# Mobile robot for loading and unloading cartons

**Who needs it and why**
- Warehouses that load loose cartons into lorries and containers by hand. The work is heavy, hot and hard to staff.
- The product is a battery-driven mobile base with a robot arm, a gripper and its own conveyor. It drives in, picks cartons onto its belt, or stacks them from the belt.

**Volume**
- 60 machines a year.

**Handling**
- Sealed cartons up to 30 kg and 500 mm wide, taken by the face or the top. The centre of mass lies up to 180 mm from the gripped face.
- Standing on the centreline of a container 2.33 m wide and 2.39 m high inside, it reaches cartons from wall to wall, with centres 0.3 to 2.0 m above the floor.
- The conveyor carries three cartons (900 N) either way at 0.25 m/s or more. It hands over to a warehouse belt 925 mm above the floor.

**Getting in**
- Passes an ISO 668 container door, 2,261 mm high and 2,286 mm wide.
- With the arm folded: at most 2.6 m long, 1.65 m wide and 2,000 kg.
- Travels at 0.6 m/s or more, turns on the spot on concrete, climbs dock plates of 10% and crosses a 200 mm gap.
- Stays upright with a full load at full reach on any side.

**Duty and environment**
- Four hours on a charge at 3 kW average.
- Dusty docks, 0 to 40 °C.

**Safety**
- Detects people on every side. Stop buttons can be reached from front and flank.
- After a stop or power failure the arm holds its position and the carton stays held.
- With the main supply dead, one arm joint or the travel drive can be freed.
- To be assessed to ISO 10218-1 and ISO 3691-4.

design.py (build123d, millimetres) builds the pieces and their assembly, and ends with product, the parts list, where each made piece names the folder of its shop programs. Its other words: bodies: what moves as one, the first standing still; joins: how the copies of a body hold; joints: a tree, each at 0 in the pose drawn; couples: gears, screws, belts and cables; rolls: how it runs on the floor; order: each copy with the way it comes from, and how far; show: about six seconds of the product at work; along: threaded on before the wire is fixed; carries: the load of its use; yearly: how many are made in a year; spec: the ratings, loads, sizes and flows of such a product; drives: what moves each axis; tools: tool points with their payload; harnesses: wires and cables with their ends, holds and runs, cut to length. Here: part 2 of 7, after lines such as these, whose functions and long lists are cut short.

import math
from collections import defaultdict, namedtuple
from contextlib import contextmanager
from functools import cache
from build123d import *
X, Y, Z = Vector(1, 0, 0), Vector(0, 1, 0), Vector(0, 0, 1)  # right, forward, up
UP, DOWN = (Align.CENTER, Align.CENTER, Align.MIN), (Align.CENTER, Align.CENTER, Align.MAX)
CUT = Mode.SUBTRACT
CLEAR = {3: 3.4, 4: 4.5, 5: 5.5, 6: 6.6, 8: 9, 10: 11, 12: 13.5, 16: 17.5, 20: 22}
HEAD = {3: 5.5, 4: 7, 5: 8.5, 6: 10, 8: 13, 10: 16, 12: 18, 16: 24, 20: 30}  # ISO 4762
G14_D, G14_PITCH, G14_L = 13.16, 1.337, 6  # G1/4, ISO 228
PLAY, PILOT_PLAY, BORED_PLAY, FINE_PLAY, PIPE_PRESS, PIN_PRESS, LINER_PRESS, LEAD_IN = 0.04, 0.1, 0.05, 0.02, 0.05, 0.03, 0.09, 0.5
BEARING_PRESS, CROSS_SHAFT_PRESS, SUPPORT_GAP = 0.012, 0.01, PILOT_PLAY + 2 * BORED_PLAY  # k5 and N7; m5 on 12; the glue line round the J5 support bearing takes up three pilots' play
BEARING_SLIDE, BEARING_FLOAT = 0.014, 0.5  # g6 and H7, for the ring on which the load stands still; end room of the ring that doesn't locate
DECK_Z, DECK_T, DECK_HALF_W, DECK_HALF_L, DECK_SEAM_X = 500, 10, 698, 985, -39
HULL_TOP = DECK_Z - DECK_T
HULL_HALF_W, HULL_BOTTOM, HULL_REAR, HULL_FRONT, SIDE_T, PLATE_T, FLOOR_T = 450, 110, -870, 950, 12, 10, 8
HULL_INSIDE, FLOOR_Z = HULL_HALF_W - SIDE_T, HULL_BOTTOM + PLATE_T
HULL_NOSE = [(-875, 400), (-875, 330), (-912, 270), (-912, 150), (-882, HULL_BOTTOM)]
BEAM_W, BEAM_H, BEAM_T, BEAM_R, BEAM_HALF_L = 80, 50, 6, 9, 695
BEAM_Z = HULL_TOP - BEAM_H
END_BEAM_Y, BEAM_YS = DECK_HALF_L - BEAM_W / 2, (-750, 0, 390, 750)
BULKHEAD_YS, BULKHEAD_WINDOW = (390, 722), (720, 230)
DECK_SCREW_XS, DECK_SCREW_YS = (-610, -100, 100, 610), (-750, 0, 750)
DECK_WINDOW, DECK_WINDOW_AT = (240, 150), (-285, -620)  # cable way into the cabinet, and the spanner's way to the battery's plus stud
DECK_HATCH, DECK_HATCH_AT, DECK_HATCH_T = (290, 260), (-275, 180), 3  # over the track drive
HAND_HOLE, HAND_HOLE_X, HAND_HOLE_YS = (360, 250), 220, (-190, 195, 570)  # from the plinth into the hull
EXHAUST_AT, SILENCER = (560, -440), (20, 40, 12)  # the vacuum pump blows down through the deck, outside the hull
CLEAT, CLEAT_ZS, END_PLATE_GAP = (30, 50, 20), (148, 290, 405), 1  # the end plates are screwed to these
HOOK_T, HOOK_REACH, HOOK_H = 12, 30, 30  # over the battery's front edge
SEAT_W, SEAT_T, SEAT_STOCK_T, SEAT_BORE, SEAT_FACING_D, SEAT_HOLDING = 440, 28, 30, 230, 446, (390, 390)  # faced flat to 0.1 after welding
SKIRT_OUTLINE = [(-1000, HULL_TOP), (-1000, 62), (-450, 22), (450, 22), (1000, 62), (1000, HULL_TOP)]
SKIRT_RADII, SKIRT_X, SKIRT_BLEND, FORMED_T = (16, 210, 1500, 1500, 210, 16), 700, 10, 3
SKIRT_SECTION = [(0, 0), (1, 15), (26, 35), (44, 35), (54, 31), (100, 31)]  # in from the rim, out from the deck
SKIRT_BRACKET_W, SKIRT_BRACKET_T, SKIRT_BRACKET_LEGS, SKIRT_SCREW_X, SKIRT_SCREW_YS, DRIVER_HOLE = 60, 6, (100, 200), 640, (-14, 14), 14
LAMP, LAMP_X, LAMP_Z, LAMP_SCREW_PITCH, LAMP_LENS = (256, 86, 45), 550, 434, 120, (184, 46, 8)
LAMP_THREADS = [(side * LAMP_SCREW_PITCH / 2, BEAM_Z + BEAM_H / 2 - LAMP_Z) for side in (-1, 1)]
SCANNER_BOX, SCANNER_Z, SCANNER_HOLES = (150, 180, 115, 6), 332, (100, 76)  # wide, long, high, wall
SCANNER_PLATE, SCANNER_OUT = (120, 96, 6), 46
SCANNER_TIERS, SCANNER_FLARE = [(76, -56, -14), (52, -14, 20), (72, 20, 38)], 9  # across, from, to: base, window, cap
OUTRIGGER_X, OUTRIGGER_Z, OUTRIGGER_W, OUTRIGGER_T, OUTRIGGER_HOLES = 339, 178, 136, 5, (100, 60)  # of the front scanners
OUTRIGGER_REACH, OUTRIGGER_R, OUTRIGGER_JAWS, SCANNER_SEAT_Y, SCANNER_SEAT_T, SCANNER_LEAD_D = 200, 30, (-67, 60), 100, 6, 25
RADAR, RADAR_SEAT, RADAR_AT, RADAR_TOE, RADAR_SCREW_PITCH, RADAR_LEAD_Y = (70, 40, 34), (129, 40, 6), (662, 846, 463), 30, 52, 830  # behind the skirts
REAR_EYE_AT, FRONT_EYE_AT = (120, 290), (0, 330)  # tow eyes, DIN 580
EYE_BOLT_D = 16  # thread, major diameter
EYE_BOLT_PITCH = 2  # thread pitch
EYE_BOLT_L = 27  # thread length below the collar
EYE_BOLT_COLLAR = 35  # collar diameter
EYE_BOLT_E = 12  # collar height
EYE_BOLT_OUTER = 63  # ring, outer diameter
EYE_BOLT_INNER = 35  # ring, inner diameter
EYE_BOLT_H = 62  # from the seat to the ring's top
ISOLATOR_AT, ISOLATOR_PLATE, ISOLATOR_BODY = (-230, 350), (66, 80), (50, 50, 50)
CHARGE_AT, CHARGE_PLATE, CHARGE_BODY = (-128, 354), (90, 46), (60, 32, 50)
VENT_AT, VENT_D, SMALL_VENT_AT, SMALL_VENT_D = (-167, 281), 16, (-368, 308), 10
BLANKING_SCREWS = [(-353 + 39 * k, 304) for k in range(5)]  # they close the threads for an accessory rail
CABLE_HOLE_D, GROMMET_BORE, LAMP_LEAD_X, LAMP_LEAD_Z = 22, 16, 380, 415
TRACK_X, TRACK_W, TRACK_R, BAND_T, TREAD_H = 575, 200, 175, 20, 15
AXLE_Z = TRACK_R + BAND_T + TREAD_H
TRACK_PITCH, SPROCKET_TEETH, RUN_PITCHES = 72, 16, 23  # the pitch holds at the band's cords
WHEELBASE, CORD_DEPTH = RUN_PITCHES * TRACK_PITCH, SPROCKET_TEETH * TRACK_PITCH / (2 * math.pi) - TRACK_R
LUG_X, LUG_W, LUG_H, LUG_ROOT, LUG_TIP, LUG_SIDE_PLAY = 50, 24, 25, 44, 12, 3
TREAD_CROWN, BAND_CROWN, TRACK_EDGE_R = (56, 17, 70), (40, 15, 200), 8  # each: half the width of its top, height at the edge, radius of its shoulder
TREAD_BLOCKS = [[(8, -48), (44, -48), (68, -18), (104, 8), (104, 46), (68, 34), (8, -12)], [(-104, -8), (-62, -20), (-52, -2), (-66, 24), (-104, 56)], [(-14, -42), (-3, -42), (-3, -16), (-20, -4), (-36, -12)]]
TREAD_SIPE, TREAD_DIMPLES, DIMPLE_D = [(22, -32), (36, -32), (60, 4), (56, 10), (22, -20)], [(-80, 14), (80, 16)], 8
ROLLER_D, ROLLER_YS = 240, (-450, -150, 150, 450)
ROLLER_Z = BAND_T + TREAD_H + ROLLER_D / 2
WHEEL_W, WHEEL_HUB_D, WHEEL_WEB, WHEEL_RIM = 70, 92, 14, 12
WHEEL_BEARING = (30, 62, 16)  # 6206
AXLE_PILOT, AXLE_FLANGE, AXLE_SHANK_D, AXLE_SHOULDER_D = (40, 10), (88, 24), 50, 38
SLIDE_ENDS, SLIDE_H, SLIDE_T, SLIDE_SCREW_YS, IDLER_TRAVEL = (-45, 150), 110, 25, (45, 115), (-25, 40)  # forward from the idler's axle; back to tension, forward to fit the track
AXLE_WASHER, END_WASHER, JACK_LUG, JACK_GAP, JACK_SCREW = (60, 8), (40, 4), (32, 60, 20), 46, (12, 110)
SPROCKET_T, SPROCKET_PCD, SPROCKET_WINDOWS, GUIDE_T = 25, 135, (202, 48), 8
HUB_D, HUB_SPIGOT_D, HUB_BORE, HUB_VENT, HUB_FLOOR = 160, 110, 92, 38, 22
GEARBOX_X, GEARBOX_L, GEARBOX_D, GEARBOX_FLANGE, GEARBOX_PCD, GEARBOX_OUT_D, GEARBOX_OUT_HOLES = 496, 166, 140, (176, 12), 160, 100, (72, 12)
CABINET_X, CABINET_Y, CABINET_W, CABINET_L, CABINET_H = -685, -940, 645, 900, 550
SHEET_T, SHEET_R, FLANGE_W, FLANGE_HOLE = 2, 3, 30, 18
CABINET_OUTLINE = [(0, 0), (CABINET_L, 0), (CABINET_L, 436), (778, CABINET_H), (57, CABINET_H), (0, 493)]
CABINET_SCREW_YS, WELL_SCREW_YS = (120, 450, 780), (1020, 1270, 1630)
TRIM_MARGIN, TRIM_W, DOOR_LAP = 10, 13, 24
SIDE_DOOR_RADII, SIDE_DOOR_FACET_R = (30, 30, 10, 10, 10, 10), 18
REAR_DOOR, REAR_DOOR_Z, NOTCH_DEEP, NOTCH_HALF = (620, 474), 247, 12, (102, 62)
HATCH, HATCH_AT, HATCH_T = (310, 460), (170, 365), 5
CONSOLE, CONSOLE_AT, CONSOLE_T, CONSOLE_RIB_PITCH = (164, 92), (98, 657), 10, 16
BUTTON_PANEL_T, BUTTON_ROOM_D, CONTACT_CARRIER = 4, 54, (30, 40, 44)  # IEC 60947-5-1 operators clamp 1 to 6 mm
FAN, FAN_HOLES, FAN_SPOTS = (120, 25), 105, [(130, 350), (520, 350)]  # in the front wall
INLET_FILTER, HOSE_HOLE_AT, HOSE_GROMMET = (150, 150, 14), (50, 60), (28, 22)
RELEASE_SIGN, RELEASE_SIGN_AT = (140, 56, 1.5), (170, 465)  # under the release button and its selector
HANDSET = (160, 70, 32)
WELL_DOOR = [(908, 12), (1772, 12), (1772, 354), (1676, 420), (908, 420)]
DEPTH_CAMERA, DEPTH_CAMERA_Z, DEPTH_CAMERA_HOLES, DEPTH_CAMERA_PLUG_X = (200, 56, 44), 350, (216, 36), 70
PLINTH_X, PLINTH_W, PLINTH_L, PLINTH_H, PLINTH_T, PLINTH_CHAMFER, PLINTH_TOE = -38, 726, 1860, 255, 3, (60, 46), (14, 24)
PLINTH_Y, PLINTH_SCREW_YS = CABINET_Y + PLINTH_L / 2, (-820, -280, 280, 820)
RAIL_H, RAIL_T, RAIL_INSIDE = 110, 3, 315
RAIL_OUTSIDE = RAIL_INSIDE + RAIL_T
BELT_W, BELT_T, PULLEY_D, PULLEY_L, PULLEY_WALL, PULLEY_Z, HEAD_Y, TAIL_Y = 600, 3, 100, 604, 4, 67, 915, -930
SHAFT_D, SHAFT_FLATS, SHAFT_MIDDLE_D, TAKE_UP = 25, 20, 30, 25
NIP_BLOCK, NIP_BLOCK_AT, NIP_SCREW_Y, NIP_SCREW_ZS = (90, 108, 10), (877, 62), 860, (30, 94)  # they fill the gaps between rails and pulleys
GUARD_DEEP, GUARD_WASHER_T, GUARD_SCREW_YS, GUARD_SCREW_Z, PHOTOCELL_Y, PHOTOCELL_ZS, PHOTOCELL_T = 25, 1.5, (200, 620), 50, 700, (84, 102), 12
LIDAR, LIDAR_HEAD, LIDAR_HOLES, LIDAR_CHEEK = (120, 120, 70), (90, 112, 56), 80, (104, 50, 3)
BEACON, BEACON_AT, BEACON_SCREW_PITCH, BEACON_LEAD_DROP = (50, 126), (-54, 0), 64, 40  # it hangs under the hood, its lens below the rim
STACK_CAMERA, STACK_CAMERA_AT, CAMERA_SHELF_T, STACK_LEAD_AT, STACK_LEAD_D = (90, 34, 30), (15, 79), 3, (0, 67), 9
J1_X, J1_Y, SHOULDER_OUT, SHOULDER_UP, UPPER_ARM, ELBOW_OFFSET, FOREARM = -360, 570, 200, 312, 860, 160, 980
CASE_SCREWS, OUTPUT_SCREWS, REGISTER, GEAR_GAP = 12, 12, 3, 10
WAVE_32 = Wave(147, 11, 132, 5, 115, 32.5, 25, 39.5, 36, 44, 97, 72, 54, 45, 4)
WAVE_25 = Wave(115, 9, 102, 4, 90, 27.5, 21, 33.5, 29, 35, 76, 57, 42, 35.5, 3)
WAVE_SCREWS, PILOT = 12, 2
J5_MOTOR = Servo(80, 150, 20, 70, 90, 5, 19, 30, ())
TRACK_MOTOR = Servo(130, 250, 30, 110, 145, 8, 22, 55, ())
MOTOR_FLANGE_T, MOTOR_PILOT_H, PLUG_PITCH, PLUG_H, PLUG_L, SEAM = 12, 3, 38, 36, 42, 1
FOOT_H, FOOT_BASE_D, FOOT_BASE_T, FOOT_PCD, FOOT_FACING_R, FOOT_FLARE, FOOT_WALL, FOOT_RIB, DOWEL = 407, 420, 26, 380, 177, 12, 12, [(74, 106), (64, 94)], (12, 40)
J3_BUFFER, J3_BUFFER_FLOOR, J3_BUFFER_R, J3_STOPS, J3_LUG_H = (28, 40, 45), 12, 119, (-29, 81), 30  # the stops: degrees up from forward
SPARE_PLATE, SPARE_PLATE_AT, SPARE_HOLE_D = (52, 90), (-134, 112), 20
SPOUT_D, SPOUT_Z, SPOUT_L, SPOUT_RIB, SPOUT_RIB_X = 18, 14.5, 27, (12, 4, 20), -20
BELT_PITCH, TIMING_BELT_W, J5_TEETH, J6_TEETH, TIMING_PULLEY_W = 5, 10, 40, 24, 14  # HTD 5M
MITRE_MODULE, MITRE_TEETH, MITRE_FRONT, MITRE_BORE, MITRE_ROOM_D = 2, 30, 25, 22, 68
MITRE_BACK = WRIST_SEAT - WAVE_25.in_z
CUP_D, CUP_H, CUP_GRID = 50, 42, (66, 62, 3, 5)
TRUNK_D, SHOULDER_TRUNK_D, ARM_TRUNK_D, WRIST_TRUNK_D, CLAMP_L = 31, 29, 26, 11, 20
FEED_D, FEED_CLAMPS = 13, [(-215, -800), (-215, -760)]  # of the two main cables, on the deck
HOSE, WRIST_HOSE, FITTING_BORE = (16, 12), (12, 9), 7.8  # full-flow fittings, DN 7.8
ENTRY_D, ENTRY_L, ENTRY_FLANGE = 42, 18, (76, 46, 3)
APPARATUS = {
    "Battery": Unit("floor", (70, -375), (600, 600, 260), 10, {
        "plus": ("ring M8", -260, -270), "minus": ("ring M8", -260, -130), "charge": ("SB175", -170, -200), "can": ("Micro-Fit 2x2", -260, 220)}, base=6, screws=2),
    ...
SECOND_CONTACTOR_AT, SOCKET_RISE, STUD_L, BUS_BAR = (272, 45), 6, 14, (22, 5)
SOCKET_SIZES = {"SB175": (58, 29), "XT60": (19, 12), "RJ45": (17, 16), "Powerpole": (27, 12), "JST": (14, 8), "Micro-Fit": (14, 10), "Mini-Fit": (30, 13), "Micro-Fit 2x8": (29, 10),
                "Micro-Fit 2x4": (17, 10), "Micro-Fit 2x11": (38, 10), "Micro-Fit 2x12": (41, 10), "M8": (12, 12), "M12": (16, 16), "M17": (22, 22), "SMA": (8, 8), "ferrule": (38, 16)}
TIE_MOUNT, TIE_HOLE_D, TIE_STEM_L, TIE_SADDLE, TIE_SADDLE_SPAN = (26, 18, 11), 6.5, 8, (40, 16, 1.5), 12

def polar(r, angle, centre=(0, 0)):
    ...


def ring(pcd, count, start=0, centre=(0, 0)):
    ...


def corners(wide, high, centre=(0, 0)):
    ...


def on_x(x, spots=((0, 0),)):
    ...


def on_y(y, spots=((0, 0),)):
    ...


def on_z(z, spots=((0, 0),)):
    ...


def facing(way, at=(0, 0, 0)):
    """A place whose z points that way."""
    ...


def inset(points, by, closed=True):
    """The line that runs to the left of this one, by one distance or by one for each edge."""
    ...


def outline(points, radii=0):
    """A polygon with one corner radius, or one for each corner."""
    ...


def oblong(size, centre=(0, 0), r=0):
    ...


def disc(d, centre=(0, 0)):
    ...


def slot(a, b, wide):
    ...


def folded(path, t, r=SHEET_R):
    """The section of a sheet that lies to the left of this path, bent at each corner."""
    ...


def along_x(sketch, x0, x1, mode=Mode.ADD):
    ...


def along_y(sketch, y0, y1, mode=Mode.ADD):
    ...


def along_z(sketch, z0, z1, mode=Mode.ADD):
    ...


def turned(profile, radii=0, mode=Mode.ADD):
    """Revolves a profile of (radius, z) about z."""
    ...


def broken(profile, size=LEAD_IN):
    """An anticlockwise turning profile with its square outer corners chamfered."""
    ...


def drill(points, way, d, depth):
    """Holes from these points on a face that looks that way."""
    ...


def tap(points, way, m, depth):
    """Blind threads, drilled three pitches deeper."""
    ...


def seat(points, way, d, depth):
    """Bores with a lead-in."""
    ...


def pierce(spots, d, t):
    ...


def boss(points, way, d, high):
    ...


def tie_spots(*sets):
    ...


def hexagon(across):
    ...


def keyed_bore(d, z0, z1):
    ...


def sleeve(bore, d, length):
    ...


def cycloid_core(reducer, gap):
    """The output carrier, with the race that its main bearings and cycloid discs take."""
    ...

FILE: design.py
@cache
def cycloid_output(reducer):
    with BuildPart() as output:
        turned(cycloid_core(reducer, 0))
        drill(on_z(0, output_holes(reducer)), Z, reducer.out_screw, 2 * reducer.out_screw)
    return output.part


@cache
def cycloid_gear(reducer, motor):
    end = GEAR_GAP + reducer.gear_l
    with BuildPart() as gear:
        turned(broken([(CLEAR[6] / 2, GEAR_GAP), (reducer.gear_d / 2, GEAR_GAP), (reducer.gear_d / 2, end), (CLEAR[6] / 2, end)], 1))
        keyed_bore(motor.shaft_d, GEAR_GAP, motor.shaft_l)
        drill(on_z(end), Z, 12, end - motor.shaft_l - 12)
    return gear.part


@cache
def wave_housing(wave):
    with BuildPart() as case:
        along_z(disc(wave.body_d - (BORED_PLAY if wave is WAVE_25 else PILOT_PLAY)), -wave.depth, wave.out_z - PILOT - 1)
        chamfer(case.edges().filter_by(GeomType.CIRCLE), 0.8)
        along_z(disc(wave.flange_d), 0, wave.flange_t)
        pierce(ring(wave.pcd, WAVE_SCREWS), CLEAR[wave.screw], wave.flange_t)
        along_z(disc(wave.out_d + 0.2), 2, wave.out_z, CUT)  # the output turns in here, on its crossed rollers
        Hole(wave.shaft_d / 2 + 0.1)
    return case.part


@cache
def wave_output(wave):
    with BuildPart() as output:
        add(Pos(0, 0, 2.1) * sleeve(wave.shaft_d + 0.6, wave.out_d - BORED_PLAY, wave.out_z - 2.1))
        drill(on_z(wave.out_z, ring(wave.out_pcd, WAVE_SCREWS)), Z, wave.screw, 2 * wave.screw + 1)
    return output.part


@cache
def wave_input(wave):
    with BuildPart() as shaft:
        along_z(disc(wave.shaft_d), -wave.in_z, wave.out_z - 1)
        along_z(disc(wave.in_d - FINE_PLAY), -wave.in_z, -wave.depth - 0.2)
        drill(on_z(-wave.in_z, ring(wave.in_pcd, 6)), -Z, wave.in_screw, 5.6)
        Hole(wave.bore / 2)
    return shaft.part


GEARBOX_SEAT = GEARBOX_X - HULL_INSIDE


@cache
def make_gearbox_case():
    with BuildPart() as case:
        along_z(disc(GEARBOX_D), -GEARBOX_L, -6)
        along_z(disc(GEARBOX_FLANGE[0]), -GEARBOX_SEAT - GEARBOX_FLANGE[1], -GEARBOX_SEAT)
        along_z(oblong((TRACK_MOTOR.frame, TRACK_MOTOR.frame), r=6), -GEARBOX_L, 20 - GEARBOX_L)
        drill(on_z(0), Z, GEARBOX_OUT_D + 0.2, 100.1)
        drill(on_z(-GEARBOX_L), -Z, 44.2, GEARBOX_L)
        drill(on_z(-GEARBOX_L), -Z, TRACK_MOTOR.pilot, MOTOR_PILOT_H + 1)
        drill(on_z(-GEARBOX_L, motor_holes(TRACK_MOTOR)), -Z, 8, 16)
        drill(on_z(-GEARBOX_SEAT, ring(GEARBOX_PCD, 8, 22.5)), Z, 8, GEARBOX_FLANGE[1])
    return case.part


@cache
def make_gearbox_output():
    with BuildPart() as carrier:
        along_z(disc(GEARBOX_OUT_D - PILOT_PLAY), -100, 0)
        drill(on_z(0, ring(*GEARBOX_OUT_HOLES)), Z, 10, 22)
    return carrier.part


@cache
def make_gearbox_sun():
    with BuildPart() as sun:
        along_z(disc(44), GEAR_GAP - GEARBOX_L, -100.3)
        keyed_bore(TRACK_MOTOR.shaft_d, -GEARBOX_L, TRACK_MOTOR.shaft_l - GEARBOX_L)
    return sun.part


def track_stations(ahead=0):
    """A place on the band's inner face at each lug pitch, or this share of a pitch further on; z points outward."""
    run = [Pos(0, WHEELBASE / 2 - (k + ahead) * TRACK_PITCH, TRACK_R) for k in range(RUN_PITCHES)]
    bend = [Pos(0, -WHEELBASE / 2) * Rot(X=360 * (k + ahead) / SPROCKET_TEETH) * Pos(0, 0, TRACK_R) for k in range(SPROCKET_TEETH // 2)]
    return [Rot(X=turn) * at for turn in (0, 180) for at in run + bend]


def crowned_loop(half, high, crown, edge_r=0, sunk=0):
    """An endless band whose shoulders fall away to both edges."""
    top, edge, r = crown
    side = [(half, TRACK_R - sunk), (half, TRACK_R + edge), (top, TRACK_R + high)]
    section = Plane.XZ.offset(WHEELBASE / 2) * outline(side + [(-x, z) for x, z in side[::-1]], [0, edge_r, r, r, edge_r, 0])
    with BuildPart() as loop:
        extrude(section, WHEELBASE, dir=Y)
        revolve(section, Axis((0, -WHEELBASE / 2, 0), X), 180)
        add(loop.part.rotate(Axis.X, 180))
    return loop.part


@cache
def make_track():
    top = BAND_T + TREAD_H
    with BuildPart() as tread:
        for block in TREAD_BLOCKS:
            along_z(outline(block), 1, top + 3)
        along_z(outline(TREAD_SIPE), BAND_T + 1, top + 3, CUT)
        drill(on_z(top + 3, TREAD_DIMPLES), Z, DIMPLE_D, TREAD_H + 6)
    with BuildPart() as lugs:
        for side in (-1, 1):
            along_x(outline([(-LUG_TIP / 2, -LUG_H), (LUG_TIP / 2, -LUG_H), (LUG_ROOT / 2, 1), (-LUG_ROOT / 2, 1)]), side * LUG_X - LUG_W / 2, side * LUG_X + LUG_W / 2)
    with BuildPart() as track:
        add(crowned_loop(TRACK_W / 2 + 2, BAND_T, BAND_CROWN))
        blocks = tread.part, tread.part.mirror(Plane.YZ)
        add([at * blocks[k % 2] for k, at in enumerate(track_stations(0.5))])
        add(crowned_loop(TRACK_W / 2, top, TREAD_CROWN, TRACK_EDGE_R, 5), mode=Mode.INTERSECT)
        add([at * lugs.part for at in track_stations()])
    return track.part


def pulley_r(teeth):
    return teeth * BELT_PITCH / (2 * math.pi) - 0.57


@cache
def timing_pulley(teeth, bore):
    """Keyed on a motor, held by a set screw on the cross shaft's flat, or piloted in the J5 reducer and screwed to it."""
    r = pulley_r(teeth)
    with BuildPart() as pulley:
        with BuildSketch():
            Circle(r)
            with PolarLocations(r - 0.6, teeth):
                Circle(1.55, mode=CUT)
        extrude(amount=TIMING_PULLEY_W)
        if bore == J5_MOTOR.shaft_d:
            for z in (0, TIMING_PULLEY_W - 1.5):
                along_z(disc(2 * r + 5), z, z + 1.5)
            keyed_bore(bore, 0, TIMING_PULLEY_W)
        else:
            pierce([(0, 0)], bore, TIMING_PULLEY_W)
        if bore > J5_MOTOR.shaft_d:
            pierce(ring(WAVE_32.in_pcd, 6), CLEAR[4], TIMING_PULLEY_W)
            drill(on_z(TIMING_PULLEY_W), Z, WAVE_32.in_d, 3)
            add(Pos(0, 0, -PILOT) * sleeve(bore, WAVE_32.bore - FINE_PLAY, 2 * PILOT))
        else:
            drill([(0, r, TIMING_PULLEY_W / 2)], Y, 4, r)
    return pulley.part


@cache
def belt_loop(y0, y1, r, t, wide):
    with BuildPart() as belt:
        along_x(slot((y0, 0), (y1, 0), 2 * (r + t)), -wide / 2, wide / 2)
        along_x(slot((y0, 0), (y1, 0), 2 * r), -wide / 2, wide / 2, CUT)
    return belt.part


@cache
def make_mitre_gear():
    """Straight teeth that taper to the origin; z runs outward."""
    pitch_r, step = MITRE_MODULE * MITRE_TEETH / 2, 360 / MITRE_TEETH
    flank = [(-1.7, 0.31), (0, 0.235), (1.45, 0.1)]  # root, pitch line and tip: modules out, pitches aside
    tooth = [(out, -aside) for out, aside in flank] + flank[::-1]
    section = [polar(1 + out * MITRE_MODULE / pitch_r, (k + aside) * step) for k in range(MITRE_TEETH) for out, aside in tooth]
    toe, back = 2 * MITRE_FRONT - 3, 2 * pitch_r
    with BuildPart() as gear:
        loft([Plane.XY.offset(z) * outline([(x * z, y * z) for x, y in section]) for z in (MITRE_FRONT - 5, MITRE_BACK + 1)], ruled=True)
        turned([(MITRE_BORE / 2, MITRE_FRONT), (toe - MITRE_FRONT, MITRE_FRONT), (toe - 21, 21), (back - 21, 21), (back - MITRE_BACK, MITRE_BACK), (MITRE_BORE / 2, MITRE_BACK)], mode=Mode.INTERSECT)
        add(Pos(0, 0, MITRE_BACK - PILOT) * sleeve(MITRE_BORE, WAVE_25.bore - FINE_PLAY, 2 * PILOT))  # pilot
        drill(on_z(MITRE_BACK, ring(WAVE_25.in_pcd, 6)), Z, CLEAR[3], MITRE_BACK - MITRE_FRONT)
    return gear.part


@cache
def screw_plug(d, length):
    with BuildPart() as plug:
        Cylinder(d / 2, length, align=DOWN)
        Cylinder(d / 2 + 2, 3, align=UP)
        along_z(hexagon(5), -2, 3, CUT)
    return plug.part


@cache
def make_swivel_spindle():
    with BuildPart() as spindle:
        Cylinder(G14_D / 2, G14_L, align=DOWN)
        along_z(hexagon(17), 0, 4)
        along_z(disc(12), 4, 8)
        Hole(FITTING_BORE / 2)
    return spindle.part


@cache
def make_swivel_elbow():
    with BuildPart() as elbow:
        along_z(disc(SPOUT_D + 4), 4.1, SPOUT_Z + SPOUT_D / 2 + 1)
        along_x(disc(SPOUT_D, (0, SPOUT_Z)), -SPOUT_L, 0)
        along_z(disc(12.1), 4, 8.1, CUT)
        along_z(disc(WRIST_HOSE[1] + 1), 4, SPOUT_Z + 5, CUT)
        along_x(disc(FITTING_BORE, (0, SPOUT_Z)), -SPOUT_L, 0, CUT)
    return elbow.part


@cache
def make_suction_cup():  # its touch valve and sealing ring are not drawn
    r = CUP_D / 2
    folds = [(9, -7), (r - 2, -13), (15, -20), (r - 2, -27), (15, -34), (r, -CUP_H)]
    with BuildPart() as cup:
        turned([(G14_D / 2, G14_L), (3, G14_L), (3, -7), *[(x - 3, z) for x, z in folds], *folds[::-1], (9, 0), (G14_D / 2, 0)])
    return cup.part


@cache
def make_drum_shaft():
    """Dead shaft with the stator and gearing; the lead leaves its long right end."""
    with BuildPart() as shaft:
        along_z(disc(SHAFT_D), 0.5 - RAIL_OUTSIDE, RAIL_OUTSIDE + 2 * GUARD_LEAD_X - 2)
        along_z(oblong((SHAFT_D, SHAFT_FLATS)), -PULLEY_L, PULLEY_L, Mode.INTERSECT)
        along_z(disc(SHAFT_D), NIP_BLOCK[2] - RAIL_INSIDE, RAIL_INSIDE - NIP_BLOCK[2])
        along_z(disc(PULLEY_D - 16), 30.2 - PULLEY_L / 2, PULLEY_L / 2 - 30.2)
        drill(on_z(0.5 - RAIL_OUTSIDE), -Z, 8, 14)
    return shaft.part


@cache
def make_drum_shell():  # its slight crown is not drawn
    with BuildPart() as shell:
        Cylinder(PULLEY_D / 2, PULLEY_L)
        Cylinder(PULLEY_D / 2 - 7, PULLEY_L - 60, mode=CUT)
        Hole(SHAFT_D / 2 + 0.05)
    return shell.part


@cache
def make_guard_standoff():
    with BuildPart() as post:
        along_z(hexagon(10), 0, GUARD_DEEP - FORMED_T)
        Cylinder(2.5, 6, align=DOWN)
        drill(on_z(GUARD_DEEP - FORMED_T), Z, 5, 12)
    return post.part


def clamp_pitch(d):
    return d + 10


def entry_holes(at):
    return ring(ENTRY_FLANGE[0] - 14, 2, 0, at)


@cache
def cable_clamp(d):
    with BuildPart() as clamp:
        along_z(oblong((CLAMP_L, clamp_pitch(d) + 12), r=3), 0, d + 10)
        along_x(disc(d, (0, d / 2 + 5)), -CLAMP_L, CLAMP_L, CUT)
        pierce(ring(clamp_pitch(d), 2, 90), CLEAR[5], d + 10)
    return clamp.part


@cache
def make_cable_entry():
    with BuildPart() as entry:
        along_z(oblong(ENTRY_FLANGE, r=8), 0, ENTRY_FLANGE[2])
        Cylinder(ENTRY_D / 2, ENTRY_L, align=DOWN)
        Hole(TRUNK_D / 2)
        pierce(entry_holes((0, 0)), CLEAR[4], ENTRY_FLANGE[2])
    return entry.part


@cache
def make_tie_mount():
    with BuildPart() as mount:
        along_z(oblong(TIE_MOUNT, r=3), 0, TIE_MOUNT[2])
        along_z(oblong((6, TIE_MOUNT[1])), TIE_MOUNT[2] - 4, TIE_MOUNT[2] - 2, CUT)
        boss(on_z(0), -Z, TIE_HOLE_D + PIN_PRESS, TIE_STEM_L)  # the stem's barbs are not drawn
    return mount.part


@cache
def make_tie_saddle():
    (long, wide, t), span = TIE_SADDLE, TIE_SADDLE_SPAN
    half = [(span / 2, TIE_MOUNT[2] - t), (span / 2, 0), (long / 2, 0)]
    with BuildPart() as saddle:
        along_y(folded([(-x, z) for x, z in half[::-1]] + half, t, 1), -wide / 2, wide / 2)
    return saddle.part


def make_eye_bolt_bolt():
    wire = (EYE_BOLT_OUTER - EYE_BOLT_INNER) / 2
    middle = EYE_BOLT_H - EYE_BOLT_OUTER / 2
    with BuildPart() as bolt:
        Cylinder(EYE_BOLT_D / 2, EYE_BOLT_L, align=(Align.CENTER, Align.CENTER, Align.MAX))
        chamfer(bolt.faces().sort_by(Axis.Z)[0].edges(), EYE_BOLT_PITCH * 0.6)
        # the collar rises as a cone into the ring
        Cylinder(EYE_BOLT_COLLAR / 2, 0.45 * EYE_BOLT_E, align=(Align.CENTER, Align.CENTER, Align.MIN))
        with Locations((0, 0, 0.45 * EYE_BOLT_E)):
            Cone(0.49 * EYE_BOLT_COLLAR, 0.28 * wire, 0.55 * EYE_BOLT_E, align=(Align.CENTER, Align.CENTER, Align.MIN))
        with Locations(Location((0, 0, middle), (90, 0, 0))):
            Torus(EYE_BOLT_OUTER / 2 - wire / 2, wire / 2)
    return bolt.part


@cache
def grommet(t, hole_d=CABLE_HOLE_D, bore_d=GROMMET_BORE):
    r, bore = hole_d / 2, bore_d / 2
    with BuildPart() as part:
        turned([(bore, -t - 2), (r + 0.5, -t - 2), (r + 1.2, -t), (r, -t), (r, 0), (r + 3, 0), (r + 3, 2), (bore, 2)])
    return part.part


@cache
def edge_trim(window, t):
    with BuildPart() as trim:
        along_z(outline(inset(corners(*window), -5), 25), -t - 1.5, 1.5)
        along_z(outline(inset(corners(*window), -6), 26), -t, 0, CUT)
        along_z(oblong(window, r=20), -t, 0)
        along_z(outline(inset(corners(*window), 2), 18), -t - 1.5, 1.5, CUT)
    return trim.part


@cache
def make_blanking_cap():
    with BuildPart() as cap:
        turned([(0, -5), (SPARE_HOLE_D / 2 + 0.2, -5), (SPARE_HOLE_D / 2 + 0.2, 0), (15, 0), (15, 10), (10, 10), (10, 7), (0, 7)])
    return cap.part


@cache
def make_lamp():
    """Origin on its back; it shines along +z."""
    wide, high, deep = LAMP
    with BuildPart() as lamp:
        along_z(oblong(LAMP, r=8), 0, deep)
        chamfer(lamp.edges().group_by(Axis.Z)[-1], 4)
        with Locations((0, 0, 4)), GridLocations(wide, 12, 2, 6):  # cooling ribs
            Box(10, 5, deep - 12, align=UP, mode=CUT)
        along_z(oblong(LAMP_LENS, r=18), deep - LAMP_LENS[2], deep, CUT)
        along_z(oblong((LAMP_LENS[0] - 30, LAMP_LENS[1] - 18), r=10), deep - LAMP_LENS[2], deep - 3)
        drill(on_z(0, LAMP_THREADS), -Z, 6, 12)
    return lamp.part


@cache
def make_safety_scanner():
    """Origin on its back plate; y is up, and it stands out along +z."""
    with BuildPart() as scanner:
        along_z(oblong(SCANNER_PLATE, r=6), 0, SCANNER_PLATE[2])
        for d, low, high in SCANNER_TIERS[::2]:
            along_y(disc(d, (0, SCANNER_OUT)), low, high)
            along_y(oblong((d - 6, SCANNER_OUT), (0, SCANNER_OUT / 2)), max(low, -SCANNER_PLATE[1] / 2), high)
        pierce(corners(*SCANNER_HOLES), CLEAR[6], SCANNER_PLATE[2])
    return scanner.part


@cache
def make_scanner_window():
    d, low, high = SCANNER_TIERS[1]
    with BuildPart() as window:
        profile = [(0, low), (d / 2 + SCANNER_FLARE, low), (d / 2, low + SCANNER_FLARE), (d / 2, high), (0, high)]
        add(facing(Y, (0, 0, SCANNER_OUT)) * turned(profile, [0, 0, SCANNER_FLARE, 0, 0], Mode.PRIVATE))
    return window.part


@cache
def make_radar():
    """Origin on its back; it looks along +z."""
    with BuildPart() as radar:
        along_z(oblong(RADAR, r=5), 0, RADAR[2])
        chamfer(radar.edges().group_by(Axis.Z)[-1], 2)
        pierce(ring(RADAR_SCREW_PITCH, 2), CLEAR[4], RADAR[2])
    return radar.part


@cache
def make_beacon():
    d, high = BEACON
    with BuildPart() as beacon:
        turned([(0, 0), (d / 2, 0), (d / 2, high), (0, high)], [0, 0, 6, 0])
        along_z(slot(*ring(BEACON_SCREW_PITCH, 2, 90), 12), 0, 3)
        pierce(ring(BEACON_SCREW_PITCH, 2, 90), CLEAR[4], 3)
    return beacon.part


@cache
def make_radio_handset():
    """Its stop button, then its reset and enabling keys."""
    with BuildPart() as handset:
        along_z(oblong(HANDSET, r=14), 0, HANDSET[2])
        fillet(handset.edges().group_by(Axis.Z)[-1], 6)
        boss([(45, 0, HANDSET[2])], Z, 32, 12)
        boss(on_z(HANDSET[2], [(-10, 0), (-45, 0)]), Z, 18, 3)
    return handset.part


@cache
def make_release_sign():  # its lettering is not drawn
    with BuildPart() as sign:
        along_z(oblong(RELEASE_SIGN, r=4), 0, RELEASE_SIGN[2])
    return sign.part


@cache
def make_contact_carrier():
    with BuildPart() as carrier:
        along_z(oblong(CONTACT_CARRIER, r=3), 0, CONTACT_CARRIER[2])
        pierce([(0, 0)], 22, CONTACT_CARRIER[2])
    return carrier.part


@cache
def make_j3_buffer():  # its bonded steel face is not drawn apart
    with BuildPart() as block:
        along_z(oblong(J3_BUFFER, r=2), 0, J3_BUFFER[2])
        drill(on_z(J3_BUFFER[2]), Z, HEAD[6] + 1, J3_BUFFER[2] - J3_BUFFER_FLOOR)
        pierce([(0, 0)], CLEAR[6], J3_BUFFER_FLOOR)
    return block.part


@cache
def make_mast_lidar():
    low_d, top_d, high = LIDAR_HEAD
    with BuildPart() as lidar:
        along_z(oblong(LIDAR, r=8), 0, LIDAR[2])
        chamfer(lidar.edges().group_by(Axis.Z)[-1], 3)
        turned([(0, LIDAR[2]), (low_d / 2, LIDAR[2]), (top_d / 2 - 2, LIDAR[2] + high - 12), (top_d / 2, LIDAR[2] + high - 12), (top_d / 2, LIDAR[2] + high), (0, LIDAR[2] + high)], [0, 0, 0, 0, 3, 0])
        along_y(oblong((LIDAR[0] - 20, 12), (0, 20), 2), -LIDAR[1] / 2, 1.5 - LIDAR[1] / 2, CUT)  # status window
        along_z(oblong((LIDAR[0] + 2,) * 2) - oblong((LIDAR[0] - 2 * SEAM,) * 2, r=7), 30, 30 + SEAM, CUT)
        for side in (-1, 1):  # cheek plates, and their screws
            along_x(oblong(LIDAR_CHEEK, (0, LIDAR_CHEEK[1] / 2 + 6), 8), 0, side * (LIDAR[0] / 2 + LIDAR_CHEEK[2]))
            boss(on_x(side * LIDAR[0] / 2, [(-36, 44), (36, 44)]), X * side, 10, LIDAR_CHEEK[2] + 2)
        boss(on_y(-LIDAR[1] / 2, [(-42, 8), (-42, 61)]), -Y, 7, 1.5)
        drill(on_z(0, corners(LIDAR_HOLES, LIDAR_HOLES)), -Z, 5, 12)
    return lidar.part


@cache
def make_belt_camera():
    middle = CAMERA_SCREWS[0][0]
    with BuildPart() as camera:
        along_z(oblong((29, 54), (middle, 0), 3), -3, 0)
        along_z(oblong((29, 29), (middle, 0), 2), -48, 0)
        boss([(middle, 0, -48)], -Z, 27, 30)
        drill(on_z(0, CAMERA_SCREWS), Z, CLEAR[4], 3)
    return camera.part


@cache
def make_depth_camera():
    with BuildPart() as camera:
        along_z(oblong((DEPTH_CAMERA[0] + 32, DEPTH_CAMERA[1]), r=4), 0, 3)
        along_z(oblong(DEPTH_CAMERA, r=12), 0, DEPTH_CAMERA[2])
        drill(on_z(DEPTH_CAMERA[2], [(x, 0) for x in (-70, 0, 70)]), Z, 26, 3)
        pierce(corners(*DEPTH_CAMERA_HOLES), CLEAR[4], 3)
    return camera.part


def stack_camera_holes(at=(0, 0)):
    return ring(STACK_CAMERA[0] + 14, 2, 0, at)


@cache
def make_stack_camera():
    """It looks along +y."""
    with BuildPart() as camera:
        along_z(oblong((STACK_CAMERA[0] + 26, STACK_CAMERA[1]), r=4), 0, 3)
        along_z(oblong(STACK_CAMERA, r=4), 0, STACK_CAMERA[2])
        drill(on_y(STACK_CAMERA[1] / 2, [(x, STACK_CAMERA[2] / 2) for x in (-30, 0, 30)]), Y, 14, 2)
        pierce(stack_camera_holes(), CLEAR[4], 3)
    return camera.part


@cache
def make_inlet_filter():  # the mat behind its louvres is not drawn
    with BuildPart() as frame:
        with BuildSketch():
            RectangleRounded(*INLET_FILTER[:2], 6)
            with GridLocations(0, 10, 1, 12):
                Rectangle(FAN[0] - 2, 7.5, mode=CUT)
        extrude(amount=INLET_FILTER[2])
        along_z(oblong((FAN[0] + 4,) * 2, r=3), 0, INLET_FILTER[2] - 3, CUT)
        pierce(panel_holes(INLET_FILTER[:2]), CLEAR[4], INLET_FILTER[2])
    return frame.part


@cache
def make_photocell():
    with BuildPart() as cell:
        along_z(oblong((16, 62), (0, PHOTOCELL_ZS[1] + 7), 2), 0, PHOTOCELL_T)
        drill([(0, PHOTOCELL_ZS[1] + 30, 0)], -Z, 9, 1)
        pierce([(0, z) for z in PHOTOCELL_ZS], CLEAR[3], PHOTOCELL_T)
    return cell.part


def panel_holes(face, at=(0, 0)):
    return inset(corners(*face, at), 7)


@cache
def panel_unit(face, body, knob):
    """A flange outside the panel and a body through it."""
    with BuildPart() as unit:
        along_z(oblong(face, r=4), 0, 4)
        along_z(oblong(body, r=6), -body[2], 0)
        pierce(panel_holes(face), CLEAR[4], 4)
        if knob:
            boss(on_z(4), Z, 34, 8)
            along_z(oblong((10, 40), r=4), 4, 28)
            boss(on_z(-body[2], ring(26, 2)), -Z, 8, 16)
        else:
            along_z(oblong((body[0] - 6, body[1] - 7), r=2), -22, 4, CUT)
    return unit.part


@cache
def push_button(head_d, head_h):
    """Head, threaded barrel and contact block; origin on the panel's face."""
    with BuildPart() as button:
        turned([(0, -50), (10, -50), (10, -20), (11, -20), (11, 0), (15, 0), (15, 4), (11, 4), (11, head_h / 2), (head_d / 2, head_h / 2), (head_d / 2, head_h), (0, head_h)], [0] * 10 + [head_h / 3, 0])
    return button.part


@cache
def make_fan():
    size, deep = FAN
    with BuildPart() as fan:
        along_z(oblong((size, size), r=7), 0, deep)
        pierce([(0, 0)], size - 4, deep)
        along_z(disc(42), 2, deep)
        with Locations((0, 0, deep / 2)), PolarLocations(39, 7), Locations(Rot(X=40)):
            Box(40, 26, 1.5)
        pierce(corners(FAN_HOLES, FAN_HOLES), CLEAR[4], deep)
    return fan.part


def unit_holes(unit, at=(0, 0)):
    return corners(unit.size[0] + 3 * unit.screw, unit.size[1] - 4 * unit.screw, at)[:unit.screws]

def units_on(panel):
    return [(name, unit, at) for name, unit in APPARATUS.items() if unit.panel == panel for at in [unit.at] + [SECOND_CONTACTOR_AT] * (name == "Contactor")]


def apparatus_threads(panel, t):
    for _, unit, at in units_on(panel):
        pierce(unit_holes(unit, at), unit.screw, t)


def terminal_stud(at):  # where it takes a cable's lug, its nut is left off
    boss([at], Z, 22, SOCKET_RISE)
    boss([at], Z, 8, SOCKET_RISE + STUD_L)


def make_earth_stud():
    with BuildPart() as stud:
        terminal_stud((0, 0, 0))
    return stud.part


@cache
def apparatus(name):
    """A ribbed case, or a round vessel, on a base with ears, and its sockets."""
    unit = APPARATUS[name]
    long, wide, high = unit.size
    with BuildPart() as case:
        along_z(oblong((long + 6 * unit.screw, wide), r=3), 0, unit.base)
        if unit.sockets:
            along_z(oblong(unit.size, r=5), 0, high)
            with Locations((0, 0, 10)), GridLocations(long / 8, wide, 7, 2):
                Box(long / 16, 6, high - 18, align=UP, mode=CUT)
        else:
            along_z(oblong((long, wide / 2)), 0, high / 2)
            along_z(oblong((long - 6, wide)), 0, high / 2, CUT)
            along_x(disc(wide, (0, high - wide / 2)), -long / 2, long / 2)
        for side, y, z in unit.ports.values():
            boss([(side * long / 2, y, z)], X * side, HOSE[0] + 7, SOCKET_RISE)
        pierce(unit_holes(unit), CLEAR[unit.screw], unit.base)
        for plug, x, y in unit.sockets.values():
            if plug == "ring M8":
                terminal_stud((x, y, high))
            elif plug == "fitting":
                boss([(x, y, high)], Z, HOSE[0] + 7, SOCKET_RISE)
            else:
                along_z(oblong(SOCKET_SIZES.get(plug) or SOCKET_SIZES[plug.split()[0]], (x, y)), high, high + SOCKET_RISE)
    return case.part


# ======== Chassis ========
SKIRT_INSIDE = SKIRT_X + SKIRT_SECTION[-1][1] - FORMED_T
SEAT_Z = HULL_TOP + SEAT_T
FOOT_BOLTS, FOOT_DOWELS, FOOT_HOLDING = ring(FOOT_PCD, 8, 22.5), ring(FOOT_PCD, 2), ring(FOOT_PCD, 4, 45)
DECK_SCREWS = [(x, y) for x in DECK_SCREW_XS for y in DECK_SCREW_YS]
SKIRT_SCREWS = [(side * SKIRT_SCREW_X, y + v) for side in (-1, 1) for y in DECK_SCREW_YS for v in SKIRT_SCREW_YS]
END_PLATE_SCREWS = [(side * (HULL_INSIDE - CLEAT[0] / 2), z) for side in (-1, 1) for z in CLEAT_ZS]
DECK_HATCH_SCREWS = inset(corners(*DECK_HATCH, DECK_HATCH_AT), 12)
LAMP_SCREWS = [(side * LAMP_X + u * LAMP_SCREW_PITCH / 2, BEAM_Z + BEAM_H / 2) for side in (-1, 1) for u in (-1, 1)]
BODY_SCREWS = [(CABINET_X + x, CABINET_Y + y) for y in CABINET_SCREW_YS + WELL_SCREW_YS for x in (FLANGE_HOLE, CABINET_W - FLANGE_HOLE)]
PLINTH_SCREWS = [(PLINTH_X + x, PLINTH_Y + y) for y in PLINTH_SCREW_YS for x in (FLANGE_HOLE, PLINTH_W - FLANGE_HOLE)]


@cache
def make_hull_side():
    tip, ledge = DECK_HALF_L - BEAM_R, BEAM_Z - 15
    edge = [*HULL_NOSE, (HULL_FRONT + PLATE_T, HULL_BOTTOM), (tip, ledge), (tip, HULL_TOP), (-tip, HULL_TOP), (-tip, ledge)]
    with BuildPart() as side:
        along_z(outline(edge, [0, 40, 60, 60, 20] + [0] * 5), 0, SIDE_T)
        for y in (-END_BEAM_Y, *BEAM_YS, END_BEAM_Y):
            along_z(oblong((BEAM_W + 1, 2 * BEAM_H), (y, HULL_TOP)), 0, SIDE_T, CUT)
        along_z(slot(*[(y + travel - WHEELBASE / 2, AXLE_Z) for y, travel in zip(SLIDE_SCREW_YS, IDLER_TRAVEL)], CLEAR[20]), 0, SIDE_T, CUT)
        pierce([(y, ROLLER_Z) for y in ROLLER_YS], AXLE_PILOT[0], SIDE_T)
        pierce([(WHEELBASE / 2, AXLE_Z)], GEARBOX_D + 0.5, SIDE_T)
        pierce(ring(GEARBOX_PCD, 8, 22.5, (WHEELBASE / 2, AXLE_Z)), CLEAR[8], SIDE_T)
        pierce(ring(2 * RADAR_LEAD_Y, 2, 0, (0, RADAR_AT[2])), CABLE_HOLE_D, SIDE_T)
        pierce([at[1:] for at in tie_spots("left side")], TIE_HOLE_D, SIDE_T)
    return side.part


@cache
def make_hull_floor():
    with BuildPart() as floor:
        along_z(oblong((2 * HULL_INSIDE, HULL_FRONT - HULL_REAR), (0, (HULL_FRONT + HULL_REAR) / 2)), 0, FLOOR_T)
        apparatus_threads("floor", FLOOR_T)
        pierce([at[:2] for at in tie_spots("floor", "nose")], TIE_HOLE_D, FLOOR_T)
    return floor.part


def hull_wall(top, gap=0):
    along_z(oblong((2 * (HULL_INSIDE - gap), top - FLOOR_Z - 2 * gap), (0, (top + FLOOR_Z) / 2)), 0, PLATE_T)


def end_plate(top, eye_at):
    """The rear one comes off for the battery and the idlers' clamp screws, the front one for the track motors."""
    hull_wall(top, END_PLATE_GAP)
    pierce(END_PLATE_SCREWS, 12, PLATE_T)
    pierce([eye_at], CLEAR[EYE_BOLT_D], PLATE_T)


@cache
def make_plate_cleat():
    with BuildPart() as cleat:
        Box(*CLEAT, align=UP)
        pierce([(0, 0)], 10, CLEAT[2])
    return cleat.part


@cache
def make_battery_hook():
    """The battery's base wedges under its jaw."""
    base = APPARATUS["Battery"].base
    with BuildPart() as hook:
        along_z(outline([(3, 0), (40, 0), (40, HOOK_H), (-HOOK_REACH, HOOK_H), (-HOOK_REACH, base + HOOK_REACH / 10), (3, base - 0.3)], [0, 0, 12, 4, 2, 0]), 0, HOOK_T)
    return hook.part


@cache
def make_rear_plate():
    with BuildPart() as plate:
        end_plate(HULL_TOP, REAR_EYE_AT)
        pierce(corners(*SCANNER_HOLES, (0, SCANNER_Z)), CLEAR[6], PLATE_T)
        pierce([(0, SCANNER_Z), (-LAMP_LEAD_X, LAMP_LEAD_Z), (LAMP_LEAD_X, LAMP_LEAD_Z)], CABLE_HOLE_D, PLATE_T)
        pierce([VENT_AT], VENT_D, PLATE_T)
        pierce([SMALL_VENT_AT], SMALL_VENT_D, PLATE_T)
        pierce(BLANKING_SCREWS, 4, PLATE_T)
        for at, face, body in ((ISOLATOR_AT, ISOLATOR_PLATE, ISOLATOR_BODY), (CHARGE_AT, CHARGE_PLATE, CHARGE_BODY)):
            along_z(oblong((body[0] + 1, body[1] + 1), at, 6), 0, PLATE_T, CUT)
            pierce(panel_holes(face, at), 4, PLATE_T)
    return plate.part


@cache
def make_front_plate():
    with BuildPart() as plate:
        end_plate(BEAM_Z, FRONT_EYE_AT)
        for at in ring(2 * OUTRIGGER_X, 2, 0, (0, OUTRIGGER_Z)):
            pierce(corners(*OUTRIGGER_HOLES, at), 8, PLATE_T)
            pierce([at], CABLE_HOLE_D, PLATE_T)
    return plate.part


@cache
def make_scanner_outrigger():
    """It and the skid reach past the scanner above and below, and lead a push straight into the hull."""
    (low, high), half = OUTRIGGER_JAWS, OUTRIGGER_W / 2
    with BuildPart() as outrigger:
        along_x(folded([(OUTRIGGER_REACH, high), (0, high), (0, low + OUTRIGGER_T)], OUTRIGGER_T, 8), -half, half)
        fillet(outrigger.edges().filter_by(Axis.Z).group_by(Axis.Y)[-1], OUTRIGGER_R)
        drill(on_y(0, corners(*OUTRIGGER_HOLES)), -Y, CLEAR[8], OUTRIGGER_T)
        drill(on_y(0), -Y, CABLE_HOLE_D + 8, OUTRIGGER_T)
    return outrigger.part


@cache
def make_scanner_skid():
    with BuildPart() as skid:
        along_z(oblong((OUTRIGGER_W, OUTRIGGER_REACH), (0, OUTRIGGER_REACH / 2), [0, 0, OUTRIGGER_R, OUTRIGGER_R]), 0, OUTRIGGER_T)
    return skid.part


@cache
def make_scanner_seat():
    """It is welded between outrigger and skid, and closes them to a box."""
    low, high = OUTRIGGER_JAWS
    with BuildPart() as plate:
        along_z(oblong((OUTRIGGER_W, high - low - 2 * OUTRIGGER_T), (0, (low + high) / 2)), 0, SCANNER_SEAT_T)
        pierce(corners(*SCANNER_HOLES), 6, SCANNER_SEAT_T)
        pierce([(0, 0)], SCANNER_LEAD_D, SCANNER_SEAT_T)
    return plate.part


@cache
def make_radar_seat():
    """It stands askew between two beams, so that its radar looks along the flank as well as out."""
    with BuildPart() as plate:
        along_z(oblong(RADAR_SEAT), 0, RADAR_SEAT[2])
        pierce(ring(RADAR_SCREW_PITCH, 2), 4, RADAR_SEAT[2])
        pierce([(0, 0)], CABLE_HOLE_D, RADAR_SEAT[2])
    return plate.part


@cache
def make_bulkhead():
    with BuildPart() as plate:
        hull_wall(BEAM_Z)
        along_z(oblong(BULKHEAD_WINDOW, (0, (FLOOR_Z + BEAM_Z) / 2), 60), 0, PLATE_T, CUT)
    return plate.part


def beam_tube():
    along_x(oblong((BEAM_W, BEAM_H), (0, BEAM_H / 2), BEAM_R), -BEAM_HALF_L, BEAM_HALF_L)
    along_x(oblong((BEAM_W - 2 * BEAM_T, BEAM_H - 2 * BEAM_T), (0, BEAM_H / 2), BEAM_R - BEAM_T), -BEAM_HALF_L, BEAM_HALF_L, CUT)


@cache
def make_cross_beam():
    skirt_spots = [(side * SKIRT_SCREW_X, y) for side in (-1, 1) for y in SKIRT_SCREW_YS]
    with BuildPart() as beam:
        beam_tube()
        drill([(x, 0, BEAM_H) for x in DECK_SCREW_XS], Z, 6, BEAM_T)
        drill(on_z(BEAM_H, skirt_spots), Z, DRIVER_HOLE, BEAM_T)  # the driver's way to the skirt brackets
        drill(on_z(0, skirt_spots), -Z, 6, BEAM_T)
    return beam.part


@cache
def make_end_beam():
    spots = [(x, z - BEAM_Z) for x, z in LAMP_SCREWS]
    with BuildPart() as beam:
        beam_tube()
        drill(on_y(-BEAM_W / 2, spots), -Y, CLEAR[6], BEAM_T)
        drill(on_y(BEAM_W / 2, spots), Y, 18, BEAM_T)
    return beam.part


@cache
def seat_plate():
    with BuildPart() as plate:
        along_z(oblong((SEAT_W, SEAT_W), r=20), 0, SEAT_STOCK_T)
        pierce([(0, 0)], SEAT_BORE, SEAT_STOCK_T)
        pierce(FOOT_BOLTS, 16, SEAT_STOCK_T)
        pierce(FOOT_DOWELS, DOWEL[0], SEAT_STOCK_T)
        pierce(corners(*SEAT_HOLDING), CLEAR[8], SEAT_STOCK_T)  # these hold it on the mill
    return plate.part


@cache
def make_arm_seat():
    with BuildPart() as plate:
        add(seat_plate())
        drill(on_z(SEAT_STOCK_T), Z, SEAT_FACING_D, SEAT_STOCK_T - SEAT_T)
    return plate.part


def deck_half(x0, x1):
    along_z(oblong((x1 - x0, 2 * DECK_HALF_L), ((x0 + x1) / 2, 0), 3), 0, DECK_T)
    pierce([(x, y) for x, y in DECK_SCREWS if x0 < x < x1], 7, DECK_T)
    pierce([(x, y) for x, y in SKIRT_SCREWS if x0 < x < x1], DRIVER_HOLE, DECK_T)  # the skirts are unscrewed through the side doors
    pierce([(x, y) for x, y in BODY_SCREWS + PLINTH_SCREWS if x0 < x < x1], 8, DECK_T)


@cache
def make_left_deck():
    with BuildPart() as deck:
        deck_half(-DECK_HALF_W, DECK_SEAM_X - 0.5)
        along_z(oblong((SEAT_W + 20, SEAT_W + 20), (J1_X, J1_Y), 20), 0, DECK_T, CUT)
        along_z(oblong(DECK_WINDOW, DECK_WINDOW_AT, 20), 0, DECK_T, CUT)
        along_z(outline(inset(corners(*DECK_HATCH, DECK_HATCH_AT), 20), 20), 0, DECK_T, CUT)
        pierce(DECK_HATCH_SCREWS, 6, DECK_T)
        apparatus_threads("deck", DECK_T)
        pierce([at[:2] for at in tie_spots("left deck")], TIE_HOLE_D, DECK_T)
        pierce([spot for at in FEED_CLAMPS for spot in ring(clamp_pitch(FEED_D), 2, 90, at)], 5, DECK_T)
    return deck.part


def make_deck_hatch():
    with BuildPart() as hatch:
        along_z(oblong(DECK_HATCH, DECK_HATCH_AT, 12), 0, DECK_HATCH_T)
        pierce(DECK_HATCH_SCREWS, CLEAR[6], DECK_HATCH_T)
    return hatch.part


@cache
def make_right_deck():
    with BuildPart() as deck:
        deck_half(DECK_SEAM_X + 0.5, DECK_HALF_W)
        for y in HAND_HOLE_YS:
            along_z(oblong(HAND_HOLE, (HAND_HOLE_X, y), 30), 0, DECK_T, CUT)
        pierce([EXHAUST_AT], SILENCER[0], DECK_T)
        apparatus_threads("plinth", DECK_T)
        pierce([at[:2] for at in tie_spots("right deck")], TIE_HOLE_D, DECK_T)
    return deck.part


def skirt_body(wall):
    """The skirt's outside, or with its wall the shape of the tool."""
    steps = inset(SKIRT_SECTION, -wall, False)[:-1]
    steps[0] = (steps[0][0], 0)
    sections = [Plane.XY.offset(z) * outline(inset(SKIRT_OUTLINE, by), [max(r - outer, 14) + outer - by for r in SKIRT_RADII]) for (by, z), (outer, _) in zip(steps, SKIRT_SECTION)]
    with BuildPart() as body:
        loft(sections, ruled=True)
        for section, side in zip(sections[1:], (-1, -1, -1, 1)):
            fillet([edge for edge in body.edges() if section.wire().distance_to(edge @ 0.5) < 0.01], SKIRT_BLEND + side * wall)
    return body.part


@cache
def make_skirt():
    with BuildPart() as skirt:
        add(skirt_body(0))
        add(skirt_body(FORMED_T), mode=CUT)
    return skirt.part


@cache
def make_skirt_bracket():
    reach, drop = SKIRT_BRACKET_LEGS
    with BuildPart() as bracket:
        along_y(folded([(0, -drop), (0, SKIRT_BRACKET_T), (-reach, SKIRT_BRACKET_T)], SKIRT_BRACKET_T, 8), -SKIRT_BRACKET_W / 2, SKIRT_BRACKET_W / 2)
        pierce([(SKIRT_SCREW_X - SKIRT_INSIDE, y) for y in SKIRT_SCREW_YS], 7, SKIRT_BRACKET_T)
    return bracket.part


@cache
def make_scanner_bracket():
    wide, long, high, wall = SCANNER_BOX
    with BuildPart() as bracket:
        along_z(oblong((wide, long), r=BEAM_R), -high / 2, high / 2)
        along_z(oblong((wide - 2 * wall, long - 2 * wall), r=BEAM_R - wall), -high / 2, high / 2, CUT)
        for end in (-1, 1):
            drill(on_y(end * long / 2, corners(*SCANNER_HOLES)), Y * end, 6, wall)
            drill(on_y(end * long / 2), Y * end, CABLE_HOLE_D if end > 0 else SCANNER_LEAD_D, wall)
    return bracket.part


# ======== Running gear ========
AXLE_L = TRACK_X + WHEEL_W / 2 - HULL_HALF_W
HUB_FACES = [TRACK_X + side * (LUG_X - LUG_W / 2 - LUG_SIDE_PLAY - GUIDE_T) - GEARBOX_X for side in (-1, 1)]
HUB_END = HUB_FACES[1] + GUIDE_T + SPROCKET_T
AXLE_PILOT_R = AXLE_PILOT[0] / 2 - 0.15
WHEEL_SPACER_L = WHEEL_W - 2 * WHEEL_BEARING[2]


def axle_body(root):
    """Shank, shoulder and journal, on this profile of the root. It ends short, so that the end washer clamps the inner rings and their spacer."""
    journal_r, shoulder, tip = (WHEEL_BEARING[0] - BEARING_SLIDE) / 2, AXLE_L - WHEEL_W, AXLE_L - BEARING_FLOAT
    turned(broken([*root, (AXLE_SHANK_D / 2, shoulder - 16), (AXLE_SHOULDER_D / 2, shoulder - 4), (AXLE_SHOULDER_D / 2, shoulder), (journal_r, shoulder), (journal_r, tip), (0, tip)]))
    tap(on_z(tip), Z, 10, 22)


@cache
def make_stub_axle():
    pilot_l, (flange_d, flange_t) = AXLE_PILOT[1], AXLE_FLANGE
    with BuildPart() as axle:
        axle_body([(0, -pilot_l), (AXLE_PILOT_R, -pilot_l), (AXLE_PILOT_R, 0), (flange_d / 2, 0), (flange_d / 2, flange_t), (AXLE_SHANK_D / 2, flange_t)])
        tap(on_z(-pilot_l), -Z, 20, 36)
    return axle.part


@cache
def make_idler_axle():
    """Its pilot ends short in the slide, for the inner weld."""
    with BuildPart() as axle:
        axle_body([(0, 6), (AXLE_PILOT_R, 6), (AXLE_PILOT_R, SLIDE_T), (AXLE_SHANK_D / 2, SLIDE_T)])
    return axle.part


@cache
def make_idler_slide():
    """It spreads the track's pull over the hull side; the jack screw bears on its front edge."""
    rear, front = SLIDE_ENDS
    with BuildPart() as slide:
        along_z(oblong((front - rear, SLIDE_H), ((front + rear) / 2, 0), [30, 8, 8, 30]), 0, SLIDE_T)
        pierce([(0, 0)], AXLE_PILOT[0], SLIDE_T)
        pierce([(y, 0) for y in SLIDE_SCREW_YS], 20, SLIDE_T)
    return slide.part


@cache
def washer(d, t, m):
    with BuildPart() as plate:
        along_z(disc(d), 0, t)
        pierce([(0, 0)], CLEAR[m], t)
    return plate.part


def make_axle_washer():
    return washer(*AXLE_WASHER, 20)


def make_end_washer():
    return washer(*END_WASHER, 10)


@cache
def make_jack_lug():
    out, high, thick = JACK_LUG
    with BuildPart() as lug:
        along_z(oblong((out, high), (out / 2, 0)), -thick / 2, thick / 2)
        drill([(out / 2, 0, thick / 2)], Z, 12, thick)
    return lug.part


@cache
def wheel_casting(d):
    hub, rim, half, web, lean = WHEEL_HUB_D / 2, d / 2 - WHEEL_RIM, WHEEL_W / 2, WHEEL_WEB / 2, 3
    upper = [(d / 2, half), (rim, half), (rim - lean, web), (hub + lean, web), (hub, half), (0, half)]
    with BuildPart() as wheel:
        turned([(r, -z) for r, z in upper[::-1]] + upper, [0, 0, 8, 8, 2, 0, 0, 2, 8, 8, 0, 0])
    return wheel.part


@cache
def track_wheel(d):
    _, outer, wide = WHEEL_BEARING
    with BuildPart() as wheel:
        add(wheel_casting(d))
        drill(on_z(WHEEL_W / 2), Z, outer - 8, WHEEL_W)
        for side in (-1, 1):
            seat(on_z(side * WHEEL_W / 2), Z * side, outer - BEARING_PRESS, wide + BEARING_FLOAT * (side > 0))
    return wheel.part


def make_wheel_spacer():
    return sleeve(WHEEL_BEARING[0] + 0.3, AXLE_SHOULDER_D, WHEEL_SPACER_L)


def make_idler():
    return track_wheel(2 * TRACK_R)


def make_road_roller():
    return track_wheel(ROLLER_D)


@cache
def make_sprocket_hub():
    (near, far), spigot = HUB_FACES, HUB_SPIGOT_D / 2 - 0.1
    with BuildPart() as hub:
        turned(broken([(HUB_VENT / 2, 0), (GEARBOX_OUT_D / 2, 0), (GEARBOX_OUT_D / 2, -PILOT), (spigot, -PILOT), (spigot, near), (HUB_D / 2, near), (HUB_D / 2, far), (spigot, far),
                       (spigot, HUB_END), (HUB_BORE / 2, HUB_END), (HUB_BORE / 2, HUB_FLOOR), (HUB_VENT / 2, HUB_FLOOR)]))
        pierce(ring(*GEARBOX_OUT_HOLES), CLEAR[10], HUB_FLOOR)
        tap(on_z(near, ring(SPROCKET_PCD, 6)), -Z, 10, 20)
        tap(on_z(far, ring(SPROCKET_PCD, 6)), Z, 10, 20)
    return hub.part


def sprocket_holes(t):
    pierce([(0, 0)], HUB_SPIGOT_D, t)
    pierce(ring(SPROCKET_PCD, 6), CLEAR[10], t)
    pierce(ring(SPROCKET_WINDOWS[0], 6, 30), SPROCKET_WINDOWS[1], t)


@cache
def make_sprocket_plate():
    root, mouth, floor = TRACK_R - LUG_H - 3, LUG_ROOT / 2 + 3.5, LUG_TIP / 2 + 1.5
    with BuildPart() as plate:
        with BuildSketch():
            Circle(TRACK_R)
            with PolarLocations(0, SPROCKET_TEETH):
                add(outline([(root, -floor), (TRACK_R + 2, -mouth), (TRACK_R + 2, mouth), (root, floor)], [4, 0, 0, 4]), mode=CUT)
        extrude(amount=SPROCKET_T)
        sprocket_holes(SPROCKET_T)
    return plate.part


@cache
def make_guide_disc():
    """Two of them run between the rows of lugs, as the wheels do."""
    with BuildPart() as guide:
        along_z(disc(2 * TRACK_R - 4), 0, GUIDE_T)
        sprocket_holes(GUIDE_T)
    return guide.part


# ======== Cabinet and arm well ========
def notched_door():
    """The rear door's edge, with a shallow notch in the middle of each side."""
    box, points = corners(*REAR_DOOR, (CABINET_W / 2, REAR_DOOR_Z)), []
    for k, corner in enumerate(box):
        a, b = Vector(*corner), Vector(*box[(k + 1) % 4])
        way, middle, half = (b - a).normalized(), (a + b) / 2, NOTCH_HALF[k % 2]
        floor, short = middle + Z.cross(way) * NOTCH_DEEP, half - 1.5 * NOTCH_DEEP
        points += [(p.X, p.Y) for p in (a, middle - way * half, floor - way * short, floor + way * short, middle + way * half)]
    return points


SIDE_DOOR_EDGE, REAR_DOOR_EDGE = inset(CABINET_OUTLINE, TRIM_MARGIN), notched_door()
SIDE_DOOR_SCREWS = [(y, z + (r > TRIM_W) * r) for (y, z), r in zip(inset(SIDE_DOOR_EDGE, TRIM_W / 2 + 1), SIDE_DOOR_RADII)]
WELL_DOOR_SCREWS = inset(WELL_DOOR, TRIM_W / 2 + 1)
REAR_DOOR_SCREWS = inset(REAR_DOOR_EDGE, TRIM_W / 2 + 1)[::5]
HATCH_SCREWS, CONSOLE_SCREWS = inset(corners(*HATCH, HATCH_AT), 12), inset(corners(*CONSOLE, CONSOLE_AT), 14)
